A car group's body shops need a floor-standing, six-axis industrial robot arm that carries spot-welding guns and heavy panels between closely packed stations. Robots of this size now block the aisle behind them. This one must work all round its base and also tip back over its own body. It runs three shifts among weld spatter, dust and wash water. The plants' own fitters service it, so wearing parts must come off without dismantling the arm. The control cabinet, with its inverters, is the buyer's and stands apart.

If power fails, every joint must hold its load. If control fails, the arm must stop at the end of its travel without damage to its structure.

The maker is an iron foundry with a machine shop. It cannot grind gear teeth, and its deburring drum takes pieces up to 300 mm long.

| Need | Target or limit |
|---|---|
| Volume | 1,500 a year |
| Payload | 175 kg, centred 360 mm from the tool face |
| Reach, turning axis to wrist centre | 2.55 m |
| Turn of the body | ±180° |
| Tip back from upright | at least 55° |
| Bend of the wrist | at least ±100° |
| Speed of body / arm joints / wrist joints | at least 90 / 80 / 100°/s |
| Repeatability at the tool face | 0.3 mm |
| Mass without cabinet | at most 1,900 kg |
| Floor plate (existing) | eight M24 in four pairs on a 780 mm circle, 15° within a pair |
| Tool face | ISO 9409-1-160, M12 |
| Buyer's cables to the tool | three, 22 mm thick |
| Protection | IP67 |
| Supply | 400 V, 3.8 kW in normal work |
| Safety | ISO 10218-1 |

# The design

**What the payload asks of each joint**

1. *Arm lengths.* The shoulder stands 320 mm ahead of the turning axis. The lower arm is 1,075 mm long. The wrist centre lies 1,155 mm out and 200 mm up from the elbow, which is 1,172 mm in a straight line. The tool face is 200 mm beyond the wrist centre. With the lower arm at its forward limit of 80°, the payload alone asks:
   - wrist: 175 × 9.81 × (0.20 + 0.36) = 961 N m
   - elbow: 1,717 N × 1.73 m = 2.97 kN m
   - shoulder: 1,717 N × 2.79 m = 4.8 kN m

   With the links' own weight, I estimate 0.98, 4.3 and about 12 kN m.

**Keeping the space behind the arm free**

2. *Elbow motor at the elbow.* A parallel bar would let this motor sit on the frame. That saves 25 kg × 9.81 × 1.06 m = 260 N m at the shoulder, about 2% of its load, but the bar would sweep the space behind the arm. I leave it out, and the arm tips back 65°.

3. *Springs carry half the shoulder's load.* The shoulder drive is rated at 6.9 kN m, so it cannot hold 12 alone. A counterweight giving 5.7 kN m at 0.6 m would weigh 970 kg, half of the mass limit. I use a rocking cylinder with three nested springs of 26, 21 and 16 mm wire.
   - Their rates add up to 57 + 40 + 22 = about 120 N/mm.
   - At 80° they are pressed to 240 mm and pull 32 kN on a lever of 178 mm, which is 5.7 kN m.
   - The rod's eye sits 180 mm from the shoulder axis, in line with the cylinder when the arm is upright. The springs then have no lever, and they help when the arm leans either way.
   - The drive is left with an estimated 6.4 kN m at most.

4. *Forked foot.* The springs pull between two plates of the lower arm. The reducer carries one plate, and a roller bearing on a 60 mm shaft carries the other. The reducer alone locates the arm sideways, so the bearing slides on its shaft.

**Drives, with a way through for cables**

5. *Bought cycloidal reducers on axes 1, 2, 3 and 6.* Their main bearings also carry the joints. Axes 4 and 5 use three spur stages: 97/18 × 88/17 × 71/18 = 110. On axis 4 these leave the middle of the arm tube open for the wrist's cables.

| Axis | Ratio | Rated / peak, N m | Speed, °/s | Motor, rpm |
|---|---|---|---|---|
| 1 | 184.5 | 4,430 / 7,800 | 100 | 3,075 |
| 2 | 270 | 6,885 / 11,000 | 90 | 4,050 |
| 3 | 200 | 5,100 / 7,800 | 90 | 3,000 |
| 4 | 110 | 1,012 / 1,800 | 150 | 2,750 |
| 5 | 110 | 1,012 / 1,800 | 120 | 2,200 |
| 6 | 100 | 520 / 1,040 | 190 | 3,170 |

   Rated torque is motor torque × ratio × efficiency; for axis 2, 30 × 270 × 0.85. The inverters limit the peaks on axes 1 to 5 to what the gearing bears. Eighteen M16 on a 220 mm circle hold the arm to reducer 2: 18 × 110 kN × 0.12 × 0.11 m = 26 kN m, against 11.

6. *Motor 1 beside the axis.* A motor on the axis would fill the bore. Instead a 24-tooth pinion drives a hollow 164-tooth gear. Eight cables rise through an 80 mm sleeve and fill 2,213/6,400 = 35% of it.

7. *Arm tube on two taper bearings, 357 mm apart.* The payload puts 1,717 N × 1.52 m / 0.357 m = 7.3 kN on the rear one and 9.0 kN on the front one.

8. *Gear play set at assembly.* Bored seats alone cannot hold 0.04 mm of play. Each countershaft bearing therefore sits in a ring bored 0.15 mm off centre, which is pressed in at the angle that gives the play. The three meshes leave about 1.9 arcmin, or 0.11 mm at the tool face, 200 mm from axis 5.

**Ends of travel**

9. *A full turn with a hard stop.* A fixed stop would take its own width out of the 360°. A finger that leans 15° either way gives that width back.

10. *Blocks that crush.* On axes 2 and 3 a cast dog runs into a plastic wedge backed by a cast lug. The elbow has room for a long crush in polyurethane. When the arm tips back, only about 4.4° of crush remain before it meets the balancer's lifting lug, so the shoulder's wedges are stiffer acetal.

**Cables that cross moving joints**

11. On axis 1 the cables are clamped in the base and on the frame, and lie loose for about 0.7 m between. That gives about 180/0.7 = 257°/m, against a rating of 360. At the shoulder they hang in a loop. At the elbow the harness trunks leave along the axis and only twist. At axis 5 the two leads of motor 6 wind on a drum inside a tray.

12. Every motor has a spring-applied brake. Six buttons on the frame release them one by one. A battery keeps the turn counts while power is off.

**Making**

- Links: ductile iron, sand cast with 3 mm of stock on most machined faces, then milled. The main seats of axes 2, 4 and 5 are ground; those of the countershafts are bored. Sand moulds suit cored pieces of this size at 1,500 a year.
- Covers of gears, boards and wrist: cast aluminium.
- Gears: 16MnCr5, hobbed with stock and case-hardened. The flanks are then ground by an outside gear grinder; unground, the gears would not mesh.
- Pins, support shaft, balancer rod and eccentric rings: 42CrMo4, turned; bearing and sliding seats are ground.
- Guards and cable brackets: cut sheet, folded or rolled where needed. The base cover, neck guard and cable guard are too long for the deburring drum, so their edges are broken separately.
- Lead drum and tray: moulded PA6.
- Balancer springs: coiled and hardened by a spring maker, who shot-peens and then paints them.
- Bought: six motors, four reducers, bearings, seals, connectors, cable clamps, screws.

**Assembly and service**

1. Fit stop finger and neck guard to the base. Screw reducer 1 into the frame, lower both, then fit sleeve and motor 1.
2. Build the balancer aside, with a jack screw in its end plate holding the springs. Pin its eye to the lower arm.
3. Fit lower arm, support shaft and reducer 2, then the balancer's brackets. Fit motor 2, whose brake holds the arm, then take the jack screw out.
4. Thread the cables, and clamp them untwisted at mid-travel.
5. Build elbow and wrist on the bench, set the gear play, and crane them on.
6. Fill with oil and calibrate with the gauge pins and zero marks.
7. In service, four screws hold each motor. Its brake comes off with it, so the arm must first be slung or propped against its weight, and also held down against the springs, which can raise it. Motors 5 and 6 lie under covers, and the leads of motor 6 must be freed first. Dampers are replaced after any overrun.

**Check against the brief**

- Volume, 1,500 a year: to be tested in production; the processes are chosen for it.
- Payload: to be tested. By estimate the drives need 6.4 of 6.9 kN m at the shoulder, 4.3 of 5.1 at the elbow and 0.98 of 1.01 at the wrist. That last margin is only 3%, and the shoulder's 7%: the links' weights have to be worked out before either counts as held. Structural life is to be tested.
- Reach: met. At the 80° limit it is 320 + 1,059 + 1,172 = 2,551 mm. An arm tube 13 mm shorter would miss by 12 mm, and would spare elbow and shoulder only 22 N m of the payload's load.
- Turn ±180°, tip back 65°, wrist ±120°: met.
- Speeds 100 / 90 / 120°/s and above: met; the motors can turn at 4,500 (1 to 3), 3,200 (4 and 5) and 3,500 rpm (6).
- Repeatability: to be tested.
- Mass: met, 1,700 kg.
- Floor plate and tool face: met, with eight holes paired 15° apart on 780 mm, and eleven M12 on 160 mm.
- Three 22 mm cables to the tool: **missed** beyond the elbow. They are carried as far as a bracket below it, and the wrist has no guide for them. Swivelling guides must carry them on to the tool; the slack for axes 4 to 6, and how far 4 and 6 may turn with these cables on, have to be worked out. In the shoulder loop they bend to about 5 diameters, so that cable must be ordered for it. The loop also passes its neighbours by only 1 to 2 mm, so they must be spaced wider or sleeved.
- IP67: to be tested on gearboxes, motors, plugs and boards. Balancer and cable ways are vented, so the arm as a whole does not meet it. Closing in the moving cables would be costly: is IP67 on the sealed parts enough for the buyer? Whether the PUR sheaths of the open cable loops bear weld spatter is to be tested.
- 400 V: met, the motors' rating. 3.8 kW: to be tested.
- Holding without power: brakes on all six axes, to be tested. Their torque isn't specified yet: brake 2 needs 6,400/270 = 24 N m.
- Overrun: to be tested on axes 1 to 3, with a crash test for the dampers. Axis 1 has none: the payload alone brings ½ × 175 × (3.11 × 1.75)² = 2.6 kJ, and whether finger, pin and lug bear it has to be worked out. **Missed** on axes 4 to 6, which have no end stops; an overrun of axis 4 or 5 would strain the cables that cross it. Axis 5 needs damped stops, and axes 4 and 6, which turn through 600°, stops that are carried round; their strength has to be worked out.
- ISO 10218-1: to be tested.
- Wearing parts off without dismantling the arm: **missed** for the front lip seal of axis 4 and both of axis 5, which come out only after the arm tube and the wrist's pivots. Split seals are needed there, and room to draw them out: only 3 mm is open before the first and 4 mm before the others. Other parts: to be tested. The dampers lie under the heads of pins pressed into blind holes, which have to be levered out; screws must replace these pins.
- Three-shift life: to be tested. At about 625 MPa, unpeened springs would have little fatigue margin, and a break could let the arm sink. They are therefore shot-peened, and painted against wash water. Whether brake 2 holds with the outer spring broken, at about 6.4 + 5.7 × 57/120 = 9.1 kN m, is to be tested. The last gear stage, at an estimated 1,470 MPa on its flanks, is also near its limit. The fatigue life of springs and gears has to be worked out before release.

To the buyer: the model that follows does not yet have the end stops of axes 4 to 6, nor the cable guides beyond the elbow, nor split seals on axes 4 and 5 with room to change them, nor screws for the dampers, nor wider spacing or sleeves in the shoulder's cable loop. All must be in before its release.

design.py (build123d, millimetres) builds the pieces and their assembly, and ends with product, the parts list, where each made piece names the folder of its shop programs. Its other words: bodies: what moves as one, the first standing still; joins: how the copies of a body hold; joints: a tree, each at 0 in the pose drawn; stops: copies that meet at the end of a range; loops: pins that close a linkage; couples: gears, screws, belts and cables; followers: pushed along until they touch; springs: their two ends; cables: drawn only; order: each copy with the way it comes from, and how far; show: about six seconds of the product at work; stands: false if it is held, hung or bolted down; mounted: what a wall, door or bench holds; pushed: stays until it is moved on; yearly: how many are made in a year; spec: the ratings, loads, sizes and flows of such a product; drives: what moves each axis; tools: tool points with their payload; tolerances: datums, sizes and fits that matter, by piece. Part 1 of 6:

FILE: design.py
"""Six-axis industrial robot, 175 kg at 2.55 m, with a spring balancer on axis 2.

Each link is drawn about its own joint, as it lies with all axes at zero: the arm points to -x,
and the near side, with motors 1 to 4, is -y. Turned and bought pieces lie along their own z.
"""

import math
from bisect import bisect
from collections import namedtuple
from functools import cache
from itertools import accumulate

from build123d import *


# ---------------------------------------------------------------- Words for places and features

# A place is a Location whose z points out of the metal.
up = lambda x, y, z: Location((x, y, z))
down = lambda x, y, z: Plane((x, y, z), (1, 0, 0), (0, 0, -1)).location
near = lambda x, y, z: Plane((x, y, z), (1, 0, 0), (0, -1, 0)).location
far = lambda x, y, z: Plane((x, y, z), (1, 0, 0), (0, 1, 0)).location
fore = lambda x, y, z: Plane((x, y, z), (0, 1, 0), (-1, 0, 0)).location
aft = lambda x, y, z: Plane((x, y, z), (0, 1, 0), (1, 0, 0)).location
lift = lambda z: Pos(0, 0, z)
spin = lambda angle: Rot(0, 0, angle)
polar = lambda r, angle: (r * math.cos(math.radians(angle)), r * math.sin(math.radians(angle)))
circle_of = lambda at, d, count, first=0: [at * Pos(*polar(d / 2, first + 360 * k / count)) for k in range(count)]
box_of = lambda u0, u1, v0, v1, r=0: [(u0, v0, r), (u1, v0, r), (u1, v1, r), (u0, v1, r)]
square_of = lambda side, r=0, u=0, v=0: box_of(u - side / 2, u + side / 2, v - side / 2, v + side / 2, r)
octagon_of = lambda flats, r: [(*polar(flats / 2 / math.cos(math.pi / 8), 22.5 + 45 * k), r) for k in range(8)]
wedge_of = lambda inner, outer, start, end, r=0: [(*polar(reach, angle), r) for reach, angle in [(inner, start), (outer, start), (outer, end), (inner, end)]]
FLIP = Rot(180, 0, 0)

Bore = namedtuple("Bore", "at d depth inner cored lead keep fine", defaults=(0, False, 0, 0, False))  # inner: no metal inside it; keep: a spigot that stays; fine: bored to IT6
Flat = namedtuple("Flat", "at corners high cutter")  # a milled face, with the cutter's radius in its corners
Hole = namedtuple("Hole", "at d depth size pitch thread reamed fixture point spot", defaults=(0, 0, 0, False, False, 0, False))  # point: the depth of the drill's cone, where it is drawn; spot: a flat floor
Undercut = namedtuple("Undercut", "at d depth")  # a groove in the wall of a bore, or a recess behind it
Screws = namedtuple("Screws", "size length grip seats")  # socket cap screws; the seats lie under their heads
Motor = namedtuple("Motor", "side length flange spigot circle screw screw_length shaft reach port ring plug socket_y")
Reducer = namedtuple("Reducer", "body length flange low high carrier sun hollow case_screws output_screws")
Gear = namedtuple("Gear", "module teeth low high shift thinned", defaults=(0, 0.1))  # shift: of the profile, in modules; thinned: each tooth, for play
Ring = namedtuple("Ring", "bore outer width")
Circlip = namedtuple("Circlip", "groove thick wide lug")
Plug = namedtuple("Plug", "pitch thread length")
Gland = namedtuple("Gland", "d thread flats height bore")
Clamp = namedtuple("Clamp", "ends width screws ways")  # ways: each cable's place along the block, and its diameter
Countershaft = namedtuple("Countershaft", "place bearing shoulder seat key eccentric")  # place: counted from the output; key: its height; shoulder, seat and eccentric are diameters

# ---------------------------------------------------------------- Sizes

STOCK, DRAFT, LEAD_IN, SPOT, EDGE_BREAK = 3, 2, 0.8, 2, 0.3
PRESS, SLIP, RUN, CLOSE = 0.06, 0.06, 0.1, 0.02  # on the shaft's diameter; CLOSE is play or interference between ground faces
seat_d = lambda ring: ring.outer - (0.02 if ring.outer < 100 else 0.04)  # ISO 286 N6 to P6, for a bearing's outer ring
journal_d = lambda ring: ring.bore + (0.015 if ring.bore < 50 else 0.03)  # m5 to n6, for its inner ring
led_in = lambda d, low, high: [(d / 2 + LEAD_IN, high), (d / 2, high - LEAD_IN), (d / 2, low + LEAD_IN), (d / 2 + LEAD_IN, low)]  # a bore with a chamfer at each mouth
PITCH = {3: 0.5, 4: 0.7, 5: 0.8, 6: 1, 8: 1.25, 10: 1.5, 12: 1.75, 16: 2, 24: 3}
CLEARANCE = {3: 3.4, 4: 4.5, 5: 5.5, 6: 6.6, 8: 9, 10: 11, 12: 13.5, 16: 17.5}
HEAD = {3: (5.5, 2.5), 4: (7, 3), 5: (8.5, 4), 6: (10, 5), 8: (13, 6), 10: (16, 8), 12: (18, 10), 16: (24, 14)}  # ISO 4762: head, key
REAMING, REAMER_SHORT = 0.3, 0.6  # stock on the diameter, and how far a reamer stops short of the drill
FIXTURE_HOLE, FIXTURE_FLAT = 6.6, 14  # castings are screwed to the machine's table through these holes, which start on a cast flat where the skin slopes
CORD, GROOVE_WIDTH, GROOVE_DEPTH = 3, 4, 2.3  # ISO 3601 O-rings in face grooves, squeezed by 23%
GEAR_GASKET, BOX_GASKET, SQUEEZED, GROMMET_GRIP = 0.5, 2, 0.8, 2  # rubber is drawn at its free size
DOWEL_D, DOWEL_LENGTH, DOWEL_SUNK = 6, 32, 12  # ISO 2338; they stand in the gear covers, and guide them before the rollers meet their inner rings
DOWEL_POSITION = 0.05  # ISO 1101: the diameter of the zone for the axis of each dowel hole
CLOCK_D, CLOCK_LENGTH, CLOCK_SUNK, CLOCK_PLAY = 8, 20, 11, 0.03  # ISO 2338 pins that clock the bolted joints of axes 4 to 6
GAUGE_D, MARK_D = 10, 3  # at zero, a gauge pin passes through two holes on axes 1, 2, 3 and 5, and two drilled marks meet on axes 4 and 6

# Axes
SHOULDER_X, SHOULDER_Z, ARM_LENGTH, TUBE_RISE, FOREARM, FLANGE_REACH = -320, 780, 1075, 200, 1155, 200
POSE = {1: 0, 2: -53, 3: 53, 4: 12, 5: 67, 6: 0}
RANGE = {1: (-180, 180), 2: (-65, 80), 3: (-180, 60), 4: (-300, 300), 5: (-120, 120), 6: (-300, 300)}
SPEED = {1: 100, 2: 90, 3: 90, 4: 150, 5: 120, 6: 190}
WORLD = Location()
ARM = Pos(SHOULDER_X, 0, SHOULDER_Z) * Rot(0, -POSE[2], 0)
ELBOW = ARM * lift(ARM_LENGTH) * Rot(0, -POSE[3], 0)
TUBE = ELBOW * lift(TUBE_RISE) * Rot(-POSE[4], 0, 0)
WRIST = TUBE * Pos(-FOREARM, 0, 0)
TILT = WRIST * Rot(0, -POSE[5], 0)

# Servomotors with square flanges: the flange's face is z = 0, the shaft points to -z, the sockets to +x
LARGE = Motor(side=170, length=235, flange=16, spigot=130, circle=200, screw=10, screw_length=30, shaft=32, reach=80, port=205, ring=140, plug=40, socket_y=(-15, 29))
MEDIUM = Motor(side=110, length=255, flange=10, spigot=80, circle=130, screw=8, screw_length=20, shaft=22, reach=26, port=236, ring=88, plug=17, socket_y=(-16, 16))
SMALL = Motor(side=100, length=200, flange=10, spigot=80, circle=115, screw=8, screw_length=20, shaft=19, reach=40, port=86, ring=88, plug=17, socket_y=(-16, 16))  # its plugs hang on leads
MOTOR_KEY = {32: (10, 3), 19: (6, 2.5)}  # DIN 6885: width, height over the shaft
SOCKET_HEIGHT, PLUG_WALL, RESOLVER_PLUG, LEAD_PITCH = 4, 3, 12, 16
PLUG = {12: Plug(1, 6, 20), 17: Plug(1, 6, 20), 40: Plug(1.5, 12, 45)}  # circular connectors M12, M17 and M40
MOTOR_PANEL = box_of(-36, 36, 40, 172, 4)
angled_gland = lambda plug: far(0, 34, plug / 2 + PLUG_WALL)

# Cycloidal reducers: the output face is z = 0, the input lies toward +z
REDUCER = {
    1: Reducer(430, 150, 490, 50, 80, 360, 150, 100, Screws(12, 50, 30, circle_of(down(0, 0, 50), 460, 24, 7.5)), Screws(16, 60, 35, circle_of(down(0, 0, -35), 310, 18))),
    2: Reducer(310, 115, 364, 65, 107, 260, 50, 0, Screws(12, 60, 42, circle_of(up(0, 0, 107), 338, 32)), Screws(16, 50, 26, circle_of(down(0, 0, -26), 220, 18))),
    3: Reducer(280, 110, 332, 20, 42, 236, 50, 0, Screws(12, 45, 22, circle_of(down(0, 0, 20), 306, 24, 7.5)), Screws(16, 50, 26, circle_of(down(0, 0, -26), 196, 18))),
    6: Reducer(140, 64, 176, 28, 44, 116, 30, 0, Screws(8, 30, 16, circle_of(down(0, 0, 28), 158, 16)), Screws(10, 25, 10, circle_of(down(0, 0, -10), 78, 8))),
}
RATIO = {1: 27, 2: 270, 3: 200, 6: 100}
CARRIER_6_THREAD = 17  # depth of the blind holes for the tool flange's screws
PILOT = 4  # depth of a spigot in its recess

# Spur gears; axes 4 and 5 share one train, whose heights count from the motor's flange
# All flanks are hobbed with stock and ground after hardening, by a gear grinder outside the shop. The three meshes leave 1.9 arcmin at the joint.
# At 1,800 N m, with a load factor of 1.1, the last stage has 1,470 MPa on its flanks and 530 at its roots.
SHIFT, SET_PLAY, MOTOR_PLAY = 0.4, 0.04, 0.08
GEAR_GRADE, RUNOUT = 5, 0.02  # ISO 1328
PINION_1, CENTRE_GEAR = Gear(2.5, 24, -86, -56), Gear(2.5, 164, 0, 25)
MOTOR_PINION, FIRST_WHEEL = Gear(1.25, 18, -48, -MEDIUM.reach, SHIFT, MOTOR_PLAY / 2), Gear(1.25, 97, 28, 46, -SHIFT, MOTOR_PLAY / 2)
FIRST_PINION, SECOND_WHEEL = Gear(2, 17, 60, 81, SHIFT, SET_PLAY / 2), Gear(2, 88, 61, 80, -SHIFT, SET_PLAY / 2)
SECOND_PINION, OUTPUT_WHEEL = Gear(3, 18, 22, 60, SHIFT, SET_PLAY / 2), Gear(3, 71, 23, 59, -SHIFT, SET_PLAY / 2)
STAGES = [(OUTPUT_WHEEL, SECOND_PINION), (SECOND_WHEEL, FIRST_PINION), (FIRST_WHEEL, MOTOR_PINION)]
TRAIN_FLOOR, TRAIN_LID, WHEEL_HUB = 20, 83, 46
SHANK_D, SHANK_LENGTH, CROSS_PIN_D, CROSS_PIN_LENGTH = 14, 20, 4, 20  # the pinions of motors 4 and 5 are bonded and pinned in the shaft's bore
CROSS_PIN_AT = far(0, 0, SHANK_LENGTH / 2 - MEDIUM.reach)
KEY_WIDTH, KEY_HEIGHT, KEY_LENGTH, KEY_SUNK = 8, 7, 14, 4  # DIN 6885 A
KEY_PLAY = 0.04  # D10 keyways in the hubs
TRAIN_COVER = TRAIN_LID + SQUEEZED * GEAR_GASKET  # the gasket gives the countershafts their end play
PINION_HUB, PINION_TOP, PINION_SCREW_Z, CENTRE_GEAR_Z = 50, -25, -40, 356
PINION_SET_SCREW, EYE_SET_SCREW = 8, 6  # ISO 4026, as long as they are thick
TRAIN_WAYS = {4: (138, 218, 258), 5: (5, -14, 11)}  # from each shaft to the next, starting at the output
centres = lambda a, b: a.module * (a.teeth + b.teeth) / 2
tip = lambda gear: gear.module * (gear.teeth / 2 + 1 + gear.shift)
meshed = lambda a, b, turn, way: way + 180 + 180 / b.teeth - (turn - way) * a.teeth / b.teeth

# Bearings and lip seals, in catalogue sizes
SHAFT_BEARING, WRIST_BEARING, EYE_BEARING, SUPPORT_BEARING = Ring(17, 40, 12), Ring(90, 125, 18), Ring(40, 80, 28), Ring(60, 110, 34)
SECOND_BEARING, FRONT_BEARING, REAR_BEARING, TRUNNION_BUSH, ROD_BUSH = Ring(25, 52, 15), Ring(140, 190, 32), Ring(120, 165, 29), Ring(50, 55, 30), Ring(60, 65, 40)
CUP_SHARE, CUP_ANGLE = 0.78, 13  # ISO 355 series 329: the cup's share of the width, and the slope of its race
WRIST_SEAT = WRIST_BEARING.outer + CLOSE / 2  # ISO 286 H6: these outer rings slide in, and the preload holds them against their shoulders
TUBE_SEAL, PIVOT_SEAL, SLEEVE_SEAL, ROD_SEAL = Ring(160, 190, 15), Ring(90, 110, 8), Ring(70, 90, 10), Ring(60, 70, 7)
TUBE_SHIM, WRIST_SHIM = Ring(120, 150, 1), Ring(90, 110, 1)  # DIN 988, picked by thickness to preload each pair of bearings
END_CAP, KEEPER, EARTH_WASHER = Ring(0, 100, 10), Ring(8.4, 24, 2), Ring(8.4, 15, 0.8)
EYE_CIRCLIP, SUPPORT_CIRCLIP, CIRCLIP_PLAY = Circlip(83.5, 2.5, 7, 8.5), Circlip(114, 4, 9, 10.4), 0.15  # DIN 472
FIRST, SECOND = Countershaft(2, SHAFT_BEARING, 22, 24, 44, 46), Countershaft(1, SECOND_BEARING, 31, 45, 70, 60)
SECOND_PRESS, SECOND_HUB = 0.09, 50  # the second wheel drives its shaft by the press fit alone, and the key clocks it
# Each countershaft bearing sits in an eccentric steel ring. Loose master rings find the angle that gives the mesh its play, and the rings are pressed in at that angle.
# The ring's fit, the bearing's in it and the journal's take 0.035 at most from the 0.05 to 0.075 of a C4 bearing's clearance.
THROW, ECCENTRIC_GRIP, WARM_COVER = 0.15, 0.01, 0.025  # seats in the aluminium covers are smaller by what they gain when warm

# Cables
TRUNK_D, POWER_D, SIGNAL_D, THIN_D, EARTH_D, CORES_D, BATTERY_LEAD_D = 18, 12, 10, 7, 6, 3, 2

# Base
BASE_R, BASE_HALF, BASE_TAIL, BASE_RIM, BASE_PAD, BASE_TOP, BOX_TOP = 425, 365, 711, 100, 75, 195, 205
BASE_DOME = [(0, 90), (345, 90), (345, 98), (206, 134, 20), (200, BASE_TOP + PILOT + STOCK), (0, BASE_TOP + PILOT + STOCK)]
BASE_HOLLOW = [(0, -10), (296, -10), (292, 76, 15), (175, 102, 15), (173, 160 - STOCK), (0, 160 - STOCK)]
BASE_WALL, BASE_UNDERSIDE = 28, 48
FRONT_PAD = [(-105, 400), (-105, 335), (-325, 160), (-440, 160), (-440, 400)]
REAR_PAD = [(96, 400), (96, 335), (285, 165), (332, 165), (332, 400)]
FLOOR_CIRCLE, FLOOR_HOLE, FLOOR_SPREAD, GUIDE_HOLE = 780, 30, 7.5, 20  # for eight M24 floor bolts and the guide sleeves
BOX_SIDE = [(324, -STOCK), (655, -STOCK), (BASE_TAIL, 185), (BASE_TAIL, BOX_TOP, 6), (412, BOX_TOP, 12), (396, 180, 6), (384, BOX_TOP - 2, 20), (324, BOX_TOP - 2, 38)]
BOX_FRONT = [(400, -STOCK), (400, 100), (430, BOX_TOP), (462, BOX_TOP), (428, 100), (428, -STOCK)]
BOX_BAR = [(652, 176, 6), (BASE_TAIL - 8, 176, 6), (BASE_TAIL - 1, BOX_TOP - 1, 6), (652, BOX_TOP - 1, 6)]
HUMP, HUMP_HALF = [(318, 92), (372, 192, 30), (440, 192), (415, 92)], 150
TUNNEL, TUNNEL_HALF = [(250, -10), (250, 76), (338, 76, 20), (385, 162, 20), (480, 162), (480, -10)], 122
LIFTING_EYE, LIFTING_HOLE = (365, 160), 34
SYNC_POST, SYNC_POST_TOP = box_of(232, 276, -186, -160, 8), 268
SOCKET_WALL, SOCKET_WINDOW, SOCKET_PLATE = (598, 620), box_of(-125, 125, 62, 148, 12), box_of(-150, 150, 40, 170, 6)
SOCKET_Z, POWER_Y, SIGNAL_Y, POWER_CUTOUT, SIGNAL_CUTOUT = 105, -35, 85, (112, 36), 28
SOCKET_FLANGE, SOCKET_TAIL, SOCKET_SEAL = 5, 18, box_of(-106, 107, 83, 127, 4)
TERMINAL_BOX, TERMINAL_BACK, TERMINAL_WALL, TERMINAL_FLOOR = box_of(-122, 122, 65, 145, 10), 552, 6, 8
GLAND = {"Small gland": Gland(16, 6, 18, 21, 9), "Medium gland": Gland(20, 7, 24, 24, 13), "Large gland": Gland(32, 8, 36, 31, 21)}  # EN 62444
# Each cable of the terminal box: its gland, the gland's y, and the y of its contacts
INLETS = {"earth": ("Small gland", -100, -85), "trunk": ("Large gland", -62, -62), "motor 2": ("Medium gland", -20, -38), "motor 1": ("Medium gland", 16, -14), "brakes": ("Small gland", 50, 10), "supply": ("Medium gland", SIGNAL_Y, SIGNAL_Y)}
USER_WINDOW, USER_INLET = box_of(236, 320, 101, 172, 10), box_of(156, 244, 18, 50, 10)
NECK_GUARD_R, NECK_GUARD_Z, NECK_SHEET, NECK_SCREW_Z, NECK_POSTS, DRAIN_ACCESS = 248, (128, 258), 2, 144, (0, 180, 270), 40
BASE_NOTCHES, BASE_NOTCH_HEIGHT, BASE_FAR_HOLES = [box_of(252, 350, side * 326, side * 380) for side in (-1, 1)], 6, [(520, 135), (-25, 14)]
SHEET, PLATE = 3, 5
EARTH_LEDGE, EARTH_POINT, LUG_PALM, LUG_BARREL, LUG_END = box_of(556, 604, -197, -163, 8), (574, -180, 170), 2, 6.8, 21
BASE_COVER = box_of(438, 626, -333, 333, 5)
FINGER_Z, FINGER_Y, FINGER_THICK, FINGER_LEAN, FINGER_PIN, FINGER_PIN_LENGTH = 42, -324, 20, 15, 24, 62
FINGER_SIDE = [(30, -30, 22), (49, 78, 60), (31, 238, 50), (60, 274, 8), (58, 306, 8)]
FINGER_BLOCK, FINGER_BLOCK_TOP, FINGER_HEEL = box_of(-106, 97, -BASE_HALF - 0.5, -298, 8), 120, box_of(-42, 42, -10, 70)
FINGER_COVER, FINGER_SLOT, FINGER_SHEET = box_of(-104, 104, -364, -304, 4), box_of(-74, 74, FINGER_Y - FINGER_THICK - 1, FINGER_Y + 1, 1), 2
BOX_SIDE_HOLE = (600, 65)
DRAIN_D, DRAIN_R, DRAIN_Y, DRAIN_Z, BASE_RING = 10, 92, 208, 177, 220  # the oil of axis 1 runs out through its carrier and the base's neck
SLEEVE_1 = [(40, 156), (42, 152), (66, 152), (66, 160), (45, 160), (45, 422), (44, 424), (42, 424), (40, 420)]

# Frame
SKIRT_R, SKIRT_Z, DECK_Z, SHELF_Z, RIB_COUNT, RIB_R, RIB_HOLE_Z = 278, 275, 420, 440, 24, 294, 313
GEAR_ROOM = [(0, 322), (237, 322), (243, 328), (243, 392), (237, 398), (0, 398)]
SHELF = [(-192, -120), (-192, -235, 60), (-122, -328, 40), (135, -328, 40), (245, -225, 150), (292, -120)]
FAR_DECK = [(-270, 60), (-282, 262, 10), (200, 262, 10), (268, 60)]
RING_R, RING_FACE, RING_BACK = 237, -140, -52
NEAR_CHEEK_Y, FAR_CHEEK_Y = (-100, -136), (230, 270)
NEAR_CHEEK = [(-516, 660), (-362, 412, 60), (-290, 362, 30), (-225, 400), (288, 400), (288, 512, 20), (205 + STOCK, 535, 25), (205 + STOCK, 784, 10), (-42, 784, 75), (-112, 900), (-320, 780)]
FAR_CHEEK = [(205 + STOCK, 396), (205 + STOCK, 786, 10), (-170, 822, 200), (-290, 892, 90), (-412, 850, 90), (-418, 590, 120), (-300, 396, 40)]
FOOT_STUB = (-60, 250, 813)  # what is left of a foot on which the casting stands while it is milled
CROSS_WALL = [(-262, 370), (-345, 412, 40), (-425, 535, 8), (-402, 548, 8), (-328, 438, 30), (-255, 412)]
RING_LUGS = [[(-310, 990), (-262, 1102, 36), (-204, 1102, 36), (-176, 950)], [(-440, 965), (-418, 1048, 18), (-376, 1052, 18), (-345, 1000)], [(-392, 1000), (-392, 1046), (-315, 1032, 60), (-255, 1070), (-255, 990)]]
RING_EYE, RING_PIN_HOLE, RING_LUG_Y = (-232, 1060), (-396, 1028), (-58, -88)
CHEEK_RIBS, CHEEK_RIB_HOLES, CHEEK_RIB_Y = (-108, 122), (619, 668, 717), -148
SHELF_HOLES, SHELF_HOLE_Z, SHELF_RECESS = (-92, 102), 416, (28, 5)
FAR_BOSSES, FAR_HOLES, FORK_LIFT_BOSSES = [(130, 590), (-115, 590)], [(8, 77, 722), (8, 0, 722), (10, 29, 560), (10, 3, 560)], [(x, 310, 400) for x in (-122, 148)]
RING_HOLE_R, RING_HOLE_ANGLES = 215, range(45, 200, 15)
SYNC_R, SYNC_WAY, SYNC_EAR, SYNC_EAR_Z = 304, -35, box_of(270, 318, -14, 14, 10), (276, 298)
STOP_LUG = box_of(-13, 13, 262, 348, 6)
CHEEK_CABLE_HOLE, CHEEK_CABLE_D, CHEEK_PITCH, CHEEK_GROMMET_THICK = (-128, 500), 56, 10, 6
COVER_2 = [(0, -2), (122, -2), (126, 2), (180, 2), (181, -PILOT - STOCK), (187, -PILOT - STOCK), (188, -STOCK), (207, -STOCK), (206, 16, 3), (176, 16, 4),
           (171, 42, 4), (162, 42, 2), (159, 35, 2), (143, 35, 2), (140, 42, 2), (131, 42, 4), (127, 26 + STOCK), (0, 26 + STOCK)]
COVER_2_SEAT, COVER_2_SPIGOT, COVER_2_RING = 26, 368, 374
BOARD_BOX, BOARD_BOX_DEPTH, BOARD_BOX_WALL = [(-418, 562, 14), (-205, 576, 24), (-162, 552, 24), (-193, 462, 30), (-240, 426, 30), (-310, 426, 40), (-356, 462, 40)], 52, 6
BOARD_WINDOW, GROMMET_THICK = box_of(-227, -201, 470, 550, 11), 8
BOARD_WAY_X, BOARD_WAYS = -214, {"supply": (481, SIGNAL_D), "arm": (495, SIGNAL_D), "resolver 2": (508, THIN_D), "resolver 1": (519, THIN_D), "brakes": (540, THIN_D)}
KEYPAD_CENTRE, KEYPAD_SLANT, KEYPAD_SIZE, KEY_PITCH, KEYPAD_RIM = (-228, 508), 67, (118, 40), 14, 2
KEYPAD_SUNK, KEYPAD_THICK, BOARD_DROP, SWITCH_HEIGHT, PLUNGER_GAP = 2, 1.5, 13, 7, 0.3
MEASURING_BOARD, BRAKE_BOARD, BOARD_THICK, STANDOFF = (96, 56), (104, 34), 1.6, 10
MEASURING_HOLES, BRAKE_HOLES = [(x, y) for x in (-43, 43) for y in (-23, 23)], [(x, y) for x in (-47, 47) for y in (-12, 12)]
BOARD_PLUGS, BRAKE_PLUG = {"supply": (6, -21), "arm": (6, -8), "resolver 2": (6, 6), "resolver 1": (6, 20), "battery": (-41, 6)}, (2 * KEY_PITCH, 0)
# End stops of axes 2 and 3: a cast dog squeezes a damper against a cast lug; the arcs are in degrees
STOP_RING = {2: (161, 236), 3: (176, 236)}
DAMPER_HEIGHT, DAMPER_GRIP, DOG_GAP, STOP_PIN, STOP_PIN_HEAD, STOP_PIN_SUNK = 26, 0.3, 5, 12, (18, 3), 16
DOG_ARC, OVERRUN, DAMPER_ARC, PIN_ARC, LUG_ARC, DOG_2 = 16, 1, 22, 5, 14, 110
STOP_R, DAMPER_LEAD = {axis: sum(ring) / 2 for axis, ring in STOP_RING.items()}, DOG_ARC / 2 + OVERRUN + DAMPER_ARC - PIN_ARC

# Lower arm: rows are height, front, back, near face, far face, fullness, parting
ARM_PARTING, ARM_WALL = 196, 17
ARM_ROWS = [(*row, (4, 6), ARM_PARTING) for row in [
    (128, -208, 40, -16, 222), (200, -222, 26, -15, 222), (300, -222, 24, -8, 226), (400, -208, 60, 4, 244), (545, -187, 98, 30, 272),
    (620, -178, 112, 112, 282), (700, -172, 128, 163, 288), (800, -170, 146, 171, 290), (910, -182, 172, 171, 290), (1000, -172, 172, 171, 290), (1075, -152, 152, 173, 288)]]
ARM_PLANE = Plane((0, 0, 0), (0, 0, 1), (0, 1, 0))
ARM_FOOT_Y, ARM_HEAD_Y, ARM_FAR_Y = -20, 165, 224
ARM_HEAD = [(0, 158), (134, 158), (138, 169), (166, 169, 10), (166, 294, 12), (140, 294, 6), (144, ARM_HEAD_Y + 26 + STOCK, 8), (0, ARM_HEAD_Y + 26 + STOCK)]
ARM_FOOT = [(-165, 210, 10), (-92, -92, 85), (232, -84, 52), (232, 22, 52), (15, 225, 10)]
ARM_BOSSES = [(-134, -10, 398), (22, -10, 396)]
ARM_FAR_BOSSES = [(-125, 268, 480), (35, 268, 480), (-95, 294, 800), (75, 294, 800)]
ARM_FAR_SCREWS = (-10, 288, 857)  # the middle of the four screws that hold the head clamp
ARM_BADGE, ARM_STRIP, ARM_BAND = (-60, 8, 484), box_of(-146, 30, 544, 568, 10), box_of(-165, 14, 228, 262, 12)
ARM_CABLE_HOLE, ARM_CABLE_D = (-45, 828), 96
EYE_CRANK, EYE_PIN_D, EYE_PIN_HEAD, EYE_PIN_NECK, EYE_PIN_END, SUPPORT_D = 180, 50, 56, 209, 214, 70
EYE_BOSS_Y, SPACER_D, SPACER_SUNK, HEAD_GAP = 36, 48, 3, 0.5  # the head of the pin stays off the arm, so that its shoulder clamps the inner ring against the spacer
SUPPORT_SUNK, ACCESS_D, FOOT_HUB_D, FOOT_OPEN = 8, 28, 188, (172, 328)
CHEEK_ACCESS_D, CHEEK_ACCESS_WAY = 22, -33  # a hole in the far cheek, for the driver of the arm's screws
HEAD_EAR, HEAD_GAUGE_R = box_of(155, 214, -15, 15, 12), 198

# Balancer: x runs back along the rod from the trunnions
TRUNNION, BRACKET_X, BRACKET_HALF, TRUNNION_FACE = (262, 65, 700), 205, 20, 164
BRACKET = [(-59, -86), (-21, -86, 8), (-21, -52, 6), (52, -52, 50), (52, 52, 50), (-21, 52, 6), (-21, 86, 8), (-59, 86)]
SHELL_R, SHELL_BORE, SHELL_NOSE, SPRING_FLOOR, SHELL_END, SHELL_FLATS = 150, 272, -314, -292, 147, 326
SHELL = [(0, SHELL_NOSE - STOCK), (80, SHELL_NOSE - STOCK), (86, -310), (SHELL_R, -308, 24), (SHELL_R, SHELL_END - 10), (0, SHELL_END - 10)]
END_PLATE_THICK, END_DOME = 18, [(0, 10), (100, 10), (92, 36, 6), (70, 42, 4), (64, 60, 8), (0, 60)]
JACK_THREAD, JACK_BOSS = 24, (48, 28)  # the boss's diameter and underside
ROD_D, ROD_THREAD, EYE_NECK, EYE_R, EYE_THICK, PISTON_SEAT = 60, 30, 78, 54, 44, 532  # from the eye's centre
RUN_OUT, RELIEF_D, RELIEF = 3, 31, 5  # eye and piston are counterbored over the ends of the rod's threads
SPRING_STEP, FLOOR_STEPS, PISTON_STEPS = 3, (105, 80), (106, 81, 61)  # each spring is centred by a step in the piston and one in the housing
PISTON_R, PISTON_HUB, PISTON_TOP = 132, -18, 20
PISTON_FACE = [(PISTON_STEPS[2] - 1, PISTON_HUB), (PISTON_STEPS[2], PISTON_HUB + 1), *[(r, -k * SPRING_STEP) for k in (2, 1, 0) for r in (PISTON_STEPS[k], (PISTON_R, *PISTON_STEPS)[k])]]
PISTON_BACK = [(PISTON_R, 12), (56, PISTON_TOP)]
PISTON = [(ROD_THREAD / 2, PISTON_HUB + RELIEF), (RELIEF_D / 2, PISTON_HUB + RELIEF), (RELIEF_D / 2, PISTON_HUB), *PISTON_FACE, *PISTON_BACK, (ROD_THREAD / 2, PISTON_TOP)]
LOCK_NUT_FLATS, LOCK_NUT_HEIGHT = 46, 15  # ISO 8675
GUIDE_ENDS, GUIDE_BORE = (-2, 164), ROD_BUSH.outer - PRESS
GUIDE = [(GUIDE_BORE / 2, GUIDE_ENDS[0] + LEAD_IN), (GUIDE_BORE / 2 + LEAD_IN, GUIDE_ENDS[0]), (ROD_SEAL.outer / 2, GUIDE_ENDS[0]), (ROD_SEAL.outer / 2, -13), (ROD_SEAL.outer / 2 + 1, -14), (73, -14), (74, -13), (74, 0),
         (50 - SLIP / 2, 0), (50 - SLIP / 2, 30), (42, 46), (42, 156), (40, GUIDE_ENDS[1]), (GUIDE_BORE / 2 + LEAD_IN, GUIDE_ENDS[1]), (GUIDE_BORE / 2, GUIDE_ENDS[1] - LEAD_IN)]
# With the arm fully forward, three nested springs give 32 kN and 5.6 kN m. With the curvature factor their shear runs from about 200 to 625 MPa,
# which is 0.4 of their strength at 48 HRC; they are still clear of solid when the end stop's damper is crushed
# They are shot-peened, and then painted against wash water
OUTER_SPRING = dict(wire=26, outer=266, active_coils=5.75, free_length=515)
MIDDLE_SPRING = dict(wire=21, outer=206, active_coils=7.5, free_length=495)
INNER_SPRING = dict(wire=16, outer=156, active_coils=10.5, free_length=505)
CRANK_WAY = math.degrees(math.atan2(TRUNNION[2] - SHOULDER_Z, TRUNNION[0] - SHOULDER_X))  # the springs have no lever with the arm upright
EYE_X, EYE_Z = polar(EYE_CRANK, CRANK_WAY)
EYE_POINT = (ARM * Pos(EYE_X, TRUNNION[1], EYE_Z)).position
DRAWN_OUT = (Vector(TRUNNION) - EYE_POINT).length
BALANCER = Pos(*TRUNNION) * Rot(0, -math.degrees(math.asin((TRUNNION[2] - EYE_POINT.Z) / DRAWN_OUT)), 0)
ROD = BALANCER * Pos(-DRAWN_OUT, 0, 0)
SPRING_LENGTH = PISTON_SEAT - DRAWN_OUT - SPRING_FLOOR

# Elbow
ELBOW_NOSE, CASE_X, CASE_WALL, CASE_BACK, DRUM_R, DRUM_NEAR = -225, 160, 16, 312, 182, 29
BARREL = [(70, ELBOW_NOSE - STOCK), (113, ELBOW_NOSE - STOCK), (113, -170, 6), (104, -157, 10), (104, 140, 12), (116, CASE_X + 10), (70, CASE_X + 10)]
GEAR_CASE = [(-263, 72, 34), (-263, 288, 40), (-141, 398, 44), (-10, 398, 70), (130, 275, 90), (130, 130, 90), (40, 50, 70), (-110, 50, 70)]
CASE_POCKET = [(-191, 341, 3), (-153, 375, 3), (-173, 397), (-211, 363)]
CASE_EAR, CASE_EAR_HOLE = box_of(-214, -186, 30, 76, 12), (-200, 44)  # holds the casting on the machine
COVER_SLOPE, COVER_BACK, COVER_RIB, POST_WALL = [(259, 416), (325, 320), (360, 320), (360, 416)], 14, 10, 9
NOSE_HOLES, NOSE_HOLE_WAY = (-212, -182), 40
ELBOW_WEB = [(-178, 10), (-205, 150), (CASE_X + 5, 150), (CASE_X + 5, 10)]
ELBOW_LUG, ELBOW_LUG_Y = [(-150, -80), (-150, -226, 14), (-5, -246, 14), (30, -150)], (DRUM_NEAR - STOCK, 70)
SIDE_PAD, SIDE_PAD_Y = box_of(-172, -90, 140, 262, 10), -118
TOP_LUG, TOP_LUG_HOLE = [(84, 290), (88, 342, 10), (CASE_X + 5, 346), (CASE_X + 5, 290)], (124, 326)
TOP_BOSSES, TOP_BOSS_Z = [(12, 0), (48, -30)], 320
CABLE_TAB, CABLE_TAB_HOLE = box_of(-96, -44, -30, 64, 16), (-70, 0)
SADDLE_X, SADDLE_Z, SADDLE_Y = (-316, -176, -84), (228, 330), (-30, 40)
CLAMP_X, CLAMP_Y, CLAMP_HEIGHT, PROCESS_CABLE, PROCESS_PITCH = -258, 5, 45, 22, 26
OUTLET_X, OUTLET_Z, OUTLET_Y, OUTLET_HOLES = (-145, -58), (-300, -155), -70, [(-46, -276), (-10, -258), (-46, -236)]
OUTLET_HOLE, TAB_HOLE, TAB_FACE = 30, 34, CASE_X + TRAIN_LID + 26
SPLICE_BOX = box_of(-110, -20, -242, -190, 8)
WRIST_PLUG_D, WRIST_PLUG_THREAD, WRIST_PLUG_LENGTH = 38, 32, 45
TRUNK_CLAMP_Y, TRUNK_CLAMP_HEIGHT, TRUNK_WAYS = 150, 44, {TRUNK_D: 7, SIGNAL_D: -11}
TUBE_R, NECK_R, NECK_X, TUBE_FLANGE, TUBE_SPIGOT = 88, 117.5, 480, 22, 160
TUBE_FACE, TUBE_END = NECK_X - FOREARM, CASE_X + TRAIN_FLOOR + PILOT
FRONT_BEARING_X = ELBOW_NOSE + TUBE_SEAL.width + 2
TUBE_INSIDE = [(32, TUBE_END + STOCK), (32, 146), (49, 120), (49, -205), (69, -255), (69, TUBE_FACE - 6 - STOCK)]
TUBE_SLOT, TUBE_NOTCH = box_of(-440, -325, -20, 20, 18), 40
TUBE_WINDOW, TUBE_PAD, TUBE_PAD_SIDE = box_of(-450, -330, -27, 27, 26), (-505, 92), 58
GUARD_X, GUARD_HALF, GUARD_Y, GUARD_SHEET = (TUBE_FACE + 1, -290), 37, (-116, -85), 2
GUARD_POINTS = [(-587, -18), (-587, 18), (-483, -18), (-483, 18), (-304, 0)]
SLEEVE_4 = [(34.5, 0), (35 + PRESS / 2, 1), (35 + PRESS / 2, 16), (35, 17), (35, 128), (34, 130), *led_in(62, 0, 130)]

# Harness: split clamps hold each cable on both sides of axes 1 and 2, and before axis 3; the user's cables are 0 to 2
BLOCK_HEIGHT, BLOCK_PLATE, USER_PITCH = 36, 6, 24
user_ways = lambda middle: {k: (middle + (1 - k) * USER_PITCH, PROCESS_CABLE) for k in range(3)}
BASE_CLAMP = Clamp((-90, 90), 20, [(u, 0) for u in (-82, 0, 82)], {"trunk": (-67, TRUNK_D), "motor 2": (-49, POWER_D), "motor 1": (-34, POWER_D), "brakes": (-22, THIN_D), "supply": (-11, SIGNAL_D), **user_ways(41)})
BRANCH_CLAMP = Clamp((-39, 39), 20, [(u, 0) for u in (-32, 32)], {"motor 2": (-20, POWER_D), "motor 1": (-5, POWER_D), "brakes": (8, THIN_D), "supply": (20, SIGNAL_D)})
LOOP_CLAMP = Clamp((-60, 72), 20, [(u, 0) for u in (-52, 52)], {"trunk": (-36, TRUNK_D), **user_ways(11), "signal": (63, SIGNAL_D)})
HEAD_CLAMP = Clamp((-72, 60), 38, [(u, v) for u in (-52, 52) for v in (-11, 11)], {"signal": (-63, SIGNAL_D), "trunk": (-36, TRUNK_D), **user_ways(11)})
BASE_CLAMP_X, FOOT_CLAMP_SEAT, FOOT_CLAMP_LEAN, HEAD_CLAMP_Y = 310, (-26, 97, 205), 35, 264
FOOT_PAD, CLAMP_PAD_WIDTH = [(-19, 195), (-33, 215), (10, 245), (10, 195)], 18
HARNESS_TOP, HARNESS_WEB, HARNESS_FOOT, HARNESS_SCREW_X, HARNESS_SCREW_Y = 462, -165, -208, -192, (0, 65, 130)
HARNESS_PLAN = [(HARNESS_FOOT, -92, 8), (-48, -92, 8), (-76, -4, 8), (-122, -4, 8), (-100, 156, 8), (HARNESS_FOOT, 156, 8)]
LOOP_CLAMP_SEAT, LOOP_CLAMP_WAY, BRANCH_CLAMP_SEAT, BRANCH_CLAMP_WAY = (-125, 77), 170, (-72, -48), 200

# Wrist
FORK_HALF, FORK_END, COVER_Y, TRAIN_5_Y, BOSS_HALF = 92, 228, -112, 100, 88
WRIST_ROWS = [(FORK_END, -108, 135, -103, 103, 5, 0), (300, -108, 135, -104, 104, 5, 0), (365, -110, 130, -110, 110, 3.4, 0), (415, -116, 118, -116, 116, 2.1, 0), (445, -116, 116, -116, 116, 2, 0)]
LONG_COVER = [(-146, 14, 14, 2.2), (-138, 32, 26, 2.2), (-120, 54, 38, 2.3), (-90, 76, 50, 2.5), (-30, 99, 60, 2.8), (60, 106, 63, 3.2), (200, 106, 63, 3.4), (345, 105, 62, 3.4), (400, 78, 48, 3.2), (445, 52, 28, 3), (NECK_X - 1, 48, 18, 3)]  # x, half height, depth, fullness
LONG_COVER_POINTS, COVER_WALL = [(-131, 0), (133, -78), (133, 78), (400, -42), (400, 42)], 5
LONG_COVER_WELL, LONG_COVER_CROWN, HEAD_ROOM = 18, max(row[2] for row in LONG_COVER), 5
TAIL_HOLE = (455, -140)
# Two ribs under the long cover stiffen the near cheek against the preload of axis 5; the cover's face is milled round them
FORK_RIB = [(60, 24), (240, 66), (340, 66), (340, 82), (236, 82), (60, 41)]
FORK_RIB_SIDE = [(56, -100), (56, -119), (112, -119, 10), (150, -154, 20), (255, -154, 60), (344, -112), (344, -100)]
COVER_LAND = [(-160, -12), (-82, -12), (-82, 34), (-34, 82), (34, 82), (95, 62), (140, 64), (235, 87), (346, 87), (346, -12), (NECK_X + 15, -12), (NECK_X + 15, 120), (-60, 120), (-160, 50)]
GEAR_CHEEK = [(-124, -124, 116), (195, -124, 130), (366, -48, 60), (366, 48, 60), (195, 124, 130), (-124, 124, 116)]
GEAR_CHEEK_WALL, GEAR_COVER_5_THICK, COVER_DISH = 13.5, 24, 165
GEAR_COVER_5_WALL = 16  # the rim is fed through this wall while it freezes
GEAR_COVER_5_POINTS = [(-117, 0), (359, 0)] + [(x, s * z) for x, z in [(-85, 85), (10, 117), (150, 117), (280, 78.5)] for s in (-1, 1)]
MOTOR_POCKET, CABLE_GROOVE = 128, [(340, -65), (372, -65), (396, -22), (NECK_X + 10, -22), (NECK_X + 10, 22), (396, 22), (372, 65), (340, 65)]
TILT_SIDE, TILT_POCKET, TILT_END, CAP_DEPTH, CAP_FLANGE, CAP_FLATS = 140, square_of(124, 20), 62, 62, 8, 132
CAP_SPOT_D, CAP_SPOT = 11, 1.5  # spot faces under the heads of the cap's screws
NECK_FIXTURE_X, NECK_FIXTURE_Y, NECK_FIXTURE_Z = 425, 48, 101
PIVOT_BORE, PIVOT_FLANGE, PIVOT_LENGTH = 44, 102, 40
COUPLER_X, COUPLER_HALF, COUPLER_HEIGHT, PIVOT_GROMMET_THICK, PIVOT_GROMMET_SUNK = 166, 12, 28, 6, 24
# The leads of motor 6 lie side by side in a clock spring: axis 5 winds them onto a drum, and lets them out against the wall of a tray
MOULD_WALL, MOULD_DRAFT, MOULD_FILLET, LEAD_GRIP, POST_D = 2, 0.75, 0.6, 0.6, 9
LEAD_WAY = THIN_D - LEAD_GRIP + MOULD_WALL  # between the middles of two walls that pinch the leads
COIL_LEAST, DRUM_BEND, DRUM_WAY, DRUM_HEIGHT, DRUM_PLATE = 55, 24, 135, 2 * THIN_D, 122
DRUM_RIB, DRUM_POSTS = (-110, -70), [polar(34, angle) for angle in (45, 225)]
TRAY_Y, TRAY_DEPTH, TRAY_BORE, LID_BORE = -121, 15, 114, 125
TRAY = [(-86, -64, 12), (-45, -84, 60), (40, -93, 200), (108, -93, 10), (108, 93, 10), (40, 93, 200), (-45, 84, 60), (-86, 64, 12)]
TRAY_POSTS = [(x, side * z) for x, z in [(-76, 54), (99, 84)] for side in (-1, 1)]
TRAY_TURN, TRAY_BEND, TRAY_MOUTH = (36, -12), 70, 45
TRAY_WALL = [(*TRAY_TURN, TRAY_BEND), (29, 13, 77), (-12, 13, 72), (-12, -13, 72), (*TRAY_TURN, TRAY_BEND + LEAD_WAY)]
FLANGE_THICK, FLANGE_D, FLANGE_RECESS, TOOL_CIRCLE = 28, 200, 100, 160  # ISO 9409-1-160-11-M12
FLANGE_SKIRT, FLANGE_SKIRT_D = 17, 182


def train(axis):
    """The places of output wheel, second shaft, first shaft and motor pinion, each turned into mesh."""
    centre, turn = Vector(0, 0), -POSE[axis]
    places = [spin(turn)]
    for (wheel, pinion), way in zip(STAGES, TRAIN_WAYS[axis]):
        centre, turn = centre + Vector(polar(centres(wheel, pinion), way)), meshed(wheel, pinion, turn, way)
        places.append(Pos(centre) * spin(turn))
    return places


# Seats of the drives, each on the link that carries it
MOTOR_1_Y = -centres(PINION_1, CENTRE_GEAR)
TRAIN = {4: aft(CASE_X, 0, TUBE_RISE), 5: far(0, TRAIN_5_Y, 0)}
SHAFTS = {axis: [TRAIN[axis] * place for place in train(axis)] for axis in TRAIN}
ECCENTRICS = {(axis, s): Location(SHAFTS[axis][s.place].position, TRAIN[axis].orientation) * spin(TRAIN_WAYS[axis][s.place - 1] + 90) * Pos(-THROW, 0) for axis in TRAIN for s in (FIRST, SECOND)}
GEARBOX = {1: up(0, 0, BASE_TOP), 2: near(SHOULDER_X, ARM_FOOT_Y, SHOULDER_Z), 3: near(0, ARM_HEAD_Y, 0), 6: aft(FLANGE_THICK - FLANGE_REACH, 0, 0)}
CARRIER_2, CARRIER_3 = near(0, ARM_FOOT_Y, 0), near(0, ARM_HEAD_Y, ARM_LENGTH)

COVER_2_AT = near(SHOULDER_X, RING_FACE, SHOULDER_Z)
MOTOR_2_ON_COVER = lift(COVER_2_SEAT) * spin(-90)
MOTOR = {1: up(0, MOTOR_1_Y, SHELF_Z) * spin(180), 2: COVER_2_AT * MOTOR_2_ON_COVER, 3: near(0, DRUM_NEAR, 0) * spin(180),
         4: fore(*SHAFTS[4][3].position) * spin(90), 5: near(*SHAFTS[5][3].position), 6: aft(-SMALL.port, 0, 0) * spin(180)}
MOTOR_SIZE = {1: LARGE, 2: LARGE, 3: LARGE, 4: MEDIUM, 5: MEDIUM, 6: SMALL}
MOTOR_LINK = {1: "frame", 2: "frame", 3: "elbow", 4: "elbow", 5: "wrist", 6: "tilt"}
LINK = {"base": WORLD, "frame": WORLD, "lower arm": ARM, "balancer": BALANCER, "elbow": ELBOW, "wrist": WRIST, "tilt": TILT, "flange": TILT}
TUBE_ON_WRIST = Pos(FOREARM, 0, 0)
FINGER = near(0, FINGER_Y, FINGER_Z) * spin(-FINGER_LEAN)
BRACKETS = [near(TRUNNION[0], TRUNNION[1] - TRUNNION_FACE - 1 - BRACKET_HALF, TRUNNION[2]), far(TRUNNION[0], TRUNNION[1] + TRUNNION_FACE + 1 + BRACKET_HALF, TRUNNION[2])]
KEYPAD = near(KEYPAD_CENTRE[0], RING_FACE - BOARD_BOX_DEPTH + KEYPAD_SUNK, KEYPAD_CENTRE[1]) * spin(KEYPAD_SLANT)
BRAKE_BOARD_AT = KEYPAD * lift(-BOARD_DROP - BOARD_THICK)
MEASURING_BOARD_AT = near(-280, RING_FACE - STANDOFF, 491)
SUPPORT_AT = far(SHOULDER_X, FAR_CHEEK_Y[1] + 6, SHOULDER_Z)
GROMMET_AT = near(0, RING_FACE + 4 + GROMMET_THICK, 0)
BATTERY_AT = near(-350, RING_FACE, 540)
GASKET_GAP = SQUEEZED * BOX_GASKET
SOCKET_FACE, TERMINAL_RIM = SOCKET_WALL[1] + PLATE + GASKET_GAP, SOCKET_WALL[1] - GASKET_GAP
POWER_SOCKET, SIGNAL_SOCKET = aft(SOCKET_FACE, POWER_Y, SOCKET_Z), aft(SOCKET_FACE, SIGNAL_Y, SOCKET_Z)
GLAND_AT = {name: [fore(TERMINAL_BACK, y, SOCKET_Z) for gland, y, _ in INLETS.values() if gland == name] for name in GLAND}
EARTH_AT = up(*EARTH_POINT) * spin(90)
KEEPER_AT = far(0, EYE_PIN_END, 0) * Pos(*polar(EYE_CRANK, -CRANK_WAY - 11))
DOWELS = {4: [aft(CASE_X + TRAIN_LID, y, z) for y, z in [(-255, 182), (122, 228)]], 5: [far(x, TRAIN_5_Y + TRAIN_LID, z) for x, z in [(45, -117), (122, 117)]]}
CLAMP_AT = up(CLAMP_X, CLAMP_Y, SADDLE_Z[1])
PIVOT_AT = near(0, PILOT - BOSS_HALF, 0)
DRUM_AT, TRAY_AT = PIVOT_AT * lift(PIVOT_LENGTH) * spin(DRUM_WAY), near(0, TRAY_Y, 0)
COUPLER_AT = near(COUPLER_X, COVER_Y - STOCK, 0)
WRIST_PLUG_AT = aft(SPLICE_BOX[1][0], 92, -218)
DOG_3 = 90 - sum(RANGE[3]) / 2
stop_ends = lambda axis, face, ends: [face * spin(end + side * DAMPER_LEAD) * Pos(STOP_R[axis], 0) for side, end in zip((-1, 1), sorted(ends))]
DAMPERS_2 = stop_ends(2, far(SHOULDER_X, RING_BACK, SHOULDER_Z), [-DOG_2 - end for end in RANGE[2]])
DAMPERS_3 = stop_ends(3, near(0, ARM_HEAD_Y + 2, ARM_LENGTH), [DOG_3 + end for end in RANGE[3]])
DOG_2_AT, DOG_3_AT = near(0, RING_BACK + DOG_GAP, 0) * spin(DOG_2), far(0, ARM_HEAD_Y + 2 - DOG_GAP, 0) * spin(-DOG_3)
TRUNK_CLAMP_AT = far(0, TRUNK_CLAMP_Y, 0) * spin(-DOG_3) * aft(polar(STOP_RING[3][1], DOG_ARC / 2)[0], 0, 0)
BASE_CLAMP_AT = down(BASE_CLAMP_X, 0, TUNNEL[1][1]) * spin(-90)
FRAME_CLAMP_AT, BRANCH_CLAMP_AT = up(*LOOP_CLAMP_SEAT, HARNESS_TOP) * spin(LOOP_CLAMP_WAY - 90), up(*BRANCH_CLAMP_SEAT, HARNESS_TOP) * spin(BRANCH_CLAMP_WAY - 90)
FOOT_CLAMP_AT, HEAD_CLAMP_AT = Pos(FOOT_CLAMP_SEAT) * Rot(0, -FOOT_CLAMP_LEAN, 0) * fore(0, 0, 0), near(ARM_FAR_SCREWS[0], HEAD_CLAMP_Y, ARM_FAR_SCREWS[2])
GAUGE_2, GAUGE_3, GAUGE_5_X = (RING_PIN_HOLE[0] - SHOULDER_X, RING_PIN_HOLE[1] - SHOULDER_Z), polar(HEAD_GAUGE_R, DOG_3), -92
# Each clocking pin is given in the coordinates of the second piece of its joint, and stands in the first; the tool flange holds its own, so that no press loads reducer 6
CLOCK = {"tube wheel": up(47.5, 0, TRAIN_FLOOR + PILOT), "neck": aft(TUBE_FACE, 103, 0), "tilt wheel": up(*polar(21, 15), BOSS_HALF - PILOT - TRAIN_5_Y), "flange": down(*polar(39, 22.5), 0)}
OIL = {"base": [far(0, DRAIN_Y, DRAIN_Z)], "frame": [up(150, -178, SHELF_Z), up(118, -198, SHELF_Z)],
       "cover 2": [up(*polar(151, a), 42 - SPOT) for a in (90, 150, 290)], "elbow": [near(0, DRUM_NEAR, 0) * Pos(*polar(122, a)) for a in (0, 270)],
       "cover 4": [aft(CASE_BACK - SPOT, y, z) for y, z in [(10, 300), (-190, 272), (-60, 105)]], "cover 5": [far(x, TRAIN_5_Y + TRAIN_LID + GEAR_COVER_5_THICK - SPOT, z) for x, z in [(185, 68), (70, -76)]],
       "wrist": [fore(FORK_END, y, 0) for y in (-40, 40)]}  # DIN 908 M16 x 1.5

# Screws, in the coordinates of the piece that they hold
flange_screws = lambda m: Screws(m.screw, m.screw_length, m.flange, circle_of(lift(m.flange), m.circle, 4, 45))
moved = lambda at, screws: screws._replace(seats=[at * seat for seat in screws.seats])
CENTRE_GEAR_SCREWS = Screws(8, 35, CENTRE_GEAR.high - PILOT, circle_of(lift(CENTRE_GEAR.high), 125, 6))
COVER_2_SCREWS = Screws(8, 30, 16, circle_of(lift(16), 394, 12, 15))
BRACKET_SCREWS = Screws(16, 60, 35, [aft(-22, y, 0) for y in (-68, 68)])
END_PLATE_SCREWS = Screws(12, 40, END_PLATE_THICK, circle_of(lift(END_PLATE_THICK), 308, 8, 22.5))
SUPPORT_SCREWS = Screws(8, 20, 8, circle_of(lift(8), 92, 4, 45))
GUIDE_SCREWS = Screws(10, 25, 14, circle_of(down(0, 0, -14), 126, 4, 45))
TUBE_WHEEL_SCREWS = Screws(10, 35, 16, circle_of(lift(40), 2 * CLOCK["tube wheel"].position.X, 12)[1:])
TILT_WHEEL_SCREWS = Screws(10, 60, 46, circle_of(lift(30), 70, 12))
PIVOT_SCREWS = Screws(10, 55, PIVOT_LENGTH, circle_of(lift(PIVOT_LENGTH), 68, 4, 45))
POWER_SCREWS = Screws(4, 12, SOCKET_FLANGE + GASKET_GAP, [up(x, y, SOCKET_FLANGE) for x in (-65, 65) for y in (-16, 16)])
SIGNAL_SCREWS = Screws(4, 12, SOCKET_FLANGE + GASKET_GAP, [up(x, y, SOCKET_FLANGE) for x in (-17, 17) for y in (-17, 17)])
BATTERY_SCREWS = Screws(3, 8, 2, [up(x, 0, 2) for x in (-28, 28)])
CLAMP_SCREWS = Screws(5, 50, CLAMP_HEIGHT, [up(x, 0, CLAMP_HEIGHT) for x in (-46, 46)])
TRUNK_CLAMP_SCREWS = Screws(6, 55, TRUNK_CLAMP_HEIGHT, [up(x, 0, TRUNK_CLAMP_HEIGHT) for x in (-22, 22)])
COUPLER_SCREWS = Screws(4, 10, 4, [up(0, y, 4) for y in (-34, 34)])
block_screws = lambda clamp: Screws(6, 45, BLOCK_HEIGHT, [up(u, v, BLOCK_HEIGHT) for u, v in clamp.screws])
HEAD_CLAMP_SCREWS = Screws(6, 60, ARM_FAR_SCREWS[1] - HEAD_CLAMP_Y + BLOCK_HEIGHT - BLOCK_PLATE, [down(u, v, HEAD_CLAMP_Y - ARM_FAR_SCREWS[1]) for u, v in HEAD_CLAMP.screws])
DRUM_SCREWS = Screws(4, 25, DRUM_HEIGHT + MOULD_WALL, [up(u, v, DRUM_HEIGHT + MOULD_WALL) for u, v in DRUM_POSTS])
TRAY_RIM = MOULD_WALL + TRAY_DEPTH
TRAY_SCREWS = Screws(4, 35, COVER_Y - TRAY_Y + TRAY_RIM + GUARD_SHEET, [up(u, v, TRAY_RIM + GUARD_SHEET) for u, v in TRAY_POSTS])
TOOL_HOLES = circle_of(down(0, 0, -FLANGE_THICK), TOOL_CIRCLE, 12)

# Every set of screws: its link, and its seats on that link. They are class 12.9, and go in with a compound that locks and seals.
FASTENING = {
    "base cover": ("base", Screws(6, 12, SHEET, [up(x, y, BOX_TOP) for x in (447, 609) for y in (-300, 0, 300)])),
    "finger cover": ("base", Screws(6, 12, FINGER_SHEET, [up(x, -314, FINGER_BLOCK_TOP + FINGER_SHEET) for x in (-81, 81)])),
    "socket plate": ("base", Screws(6, 12, PLATE, [aft(SOCKET_WALL[1] + PLATE, y, z) for y in (-139, 139) for z in (52, 158)])),
    "power socket": ("base", moved(POWER_SOCKET, POWER_SCREWS)),
    "signal socket": ("base", moved(SIGNAL_SOCKET, SIGNAL_SCREWS)),
    "terminal box": ("base", Screws(5, 16, PLATE + GASKET_GAP, [aft(SOCKET_WALL[1] + PLATE, y, SOCKET_Z + z) for y in (-113, 0, 113) for z in (-31, 31)])),
    "neck guard": ("base", Screws(6, 12, NECK_SHEET, [spin(angle) * aft(NECK_GUARD_R + NECK_SHEET, 0, NECK_SCREW_Z) for angle in NECK_POSTS])),
    "earth": ("base", Screws(8, 16, LUG_PALM + EARTH_WASHER.width, [EARTH_AT * lift(LUG_PALM + EARTH_WASHER.width)])),
    "sleeve": ("base", Screws(6, 20, 8, circle_of(down(0, 0, 152), 112, 4, 45))),
    "base clamp": ("base", moved(BASE_CLAMP_AT, block_screws(BASE_CLAMP))),
    "carrier 1": ("base", moved(GEARBOX[1], REDUCER[1].output_screws)),
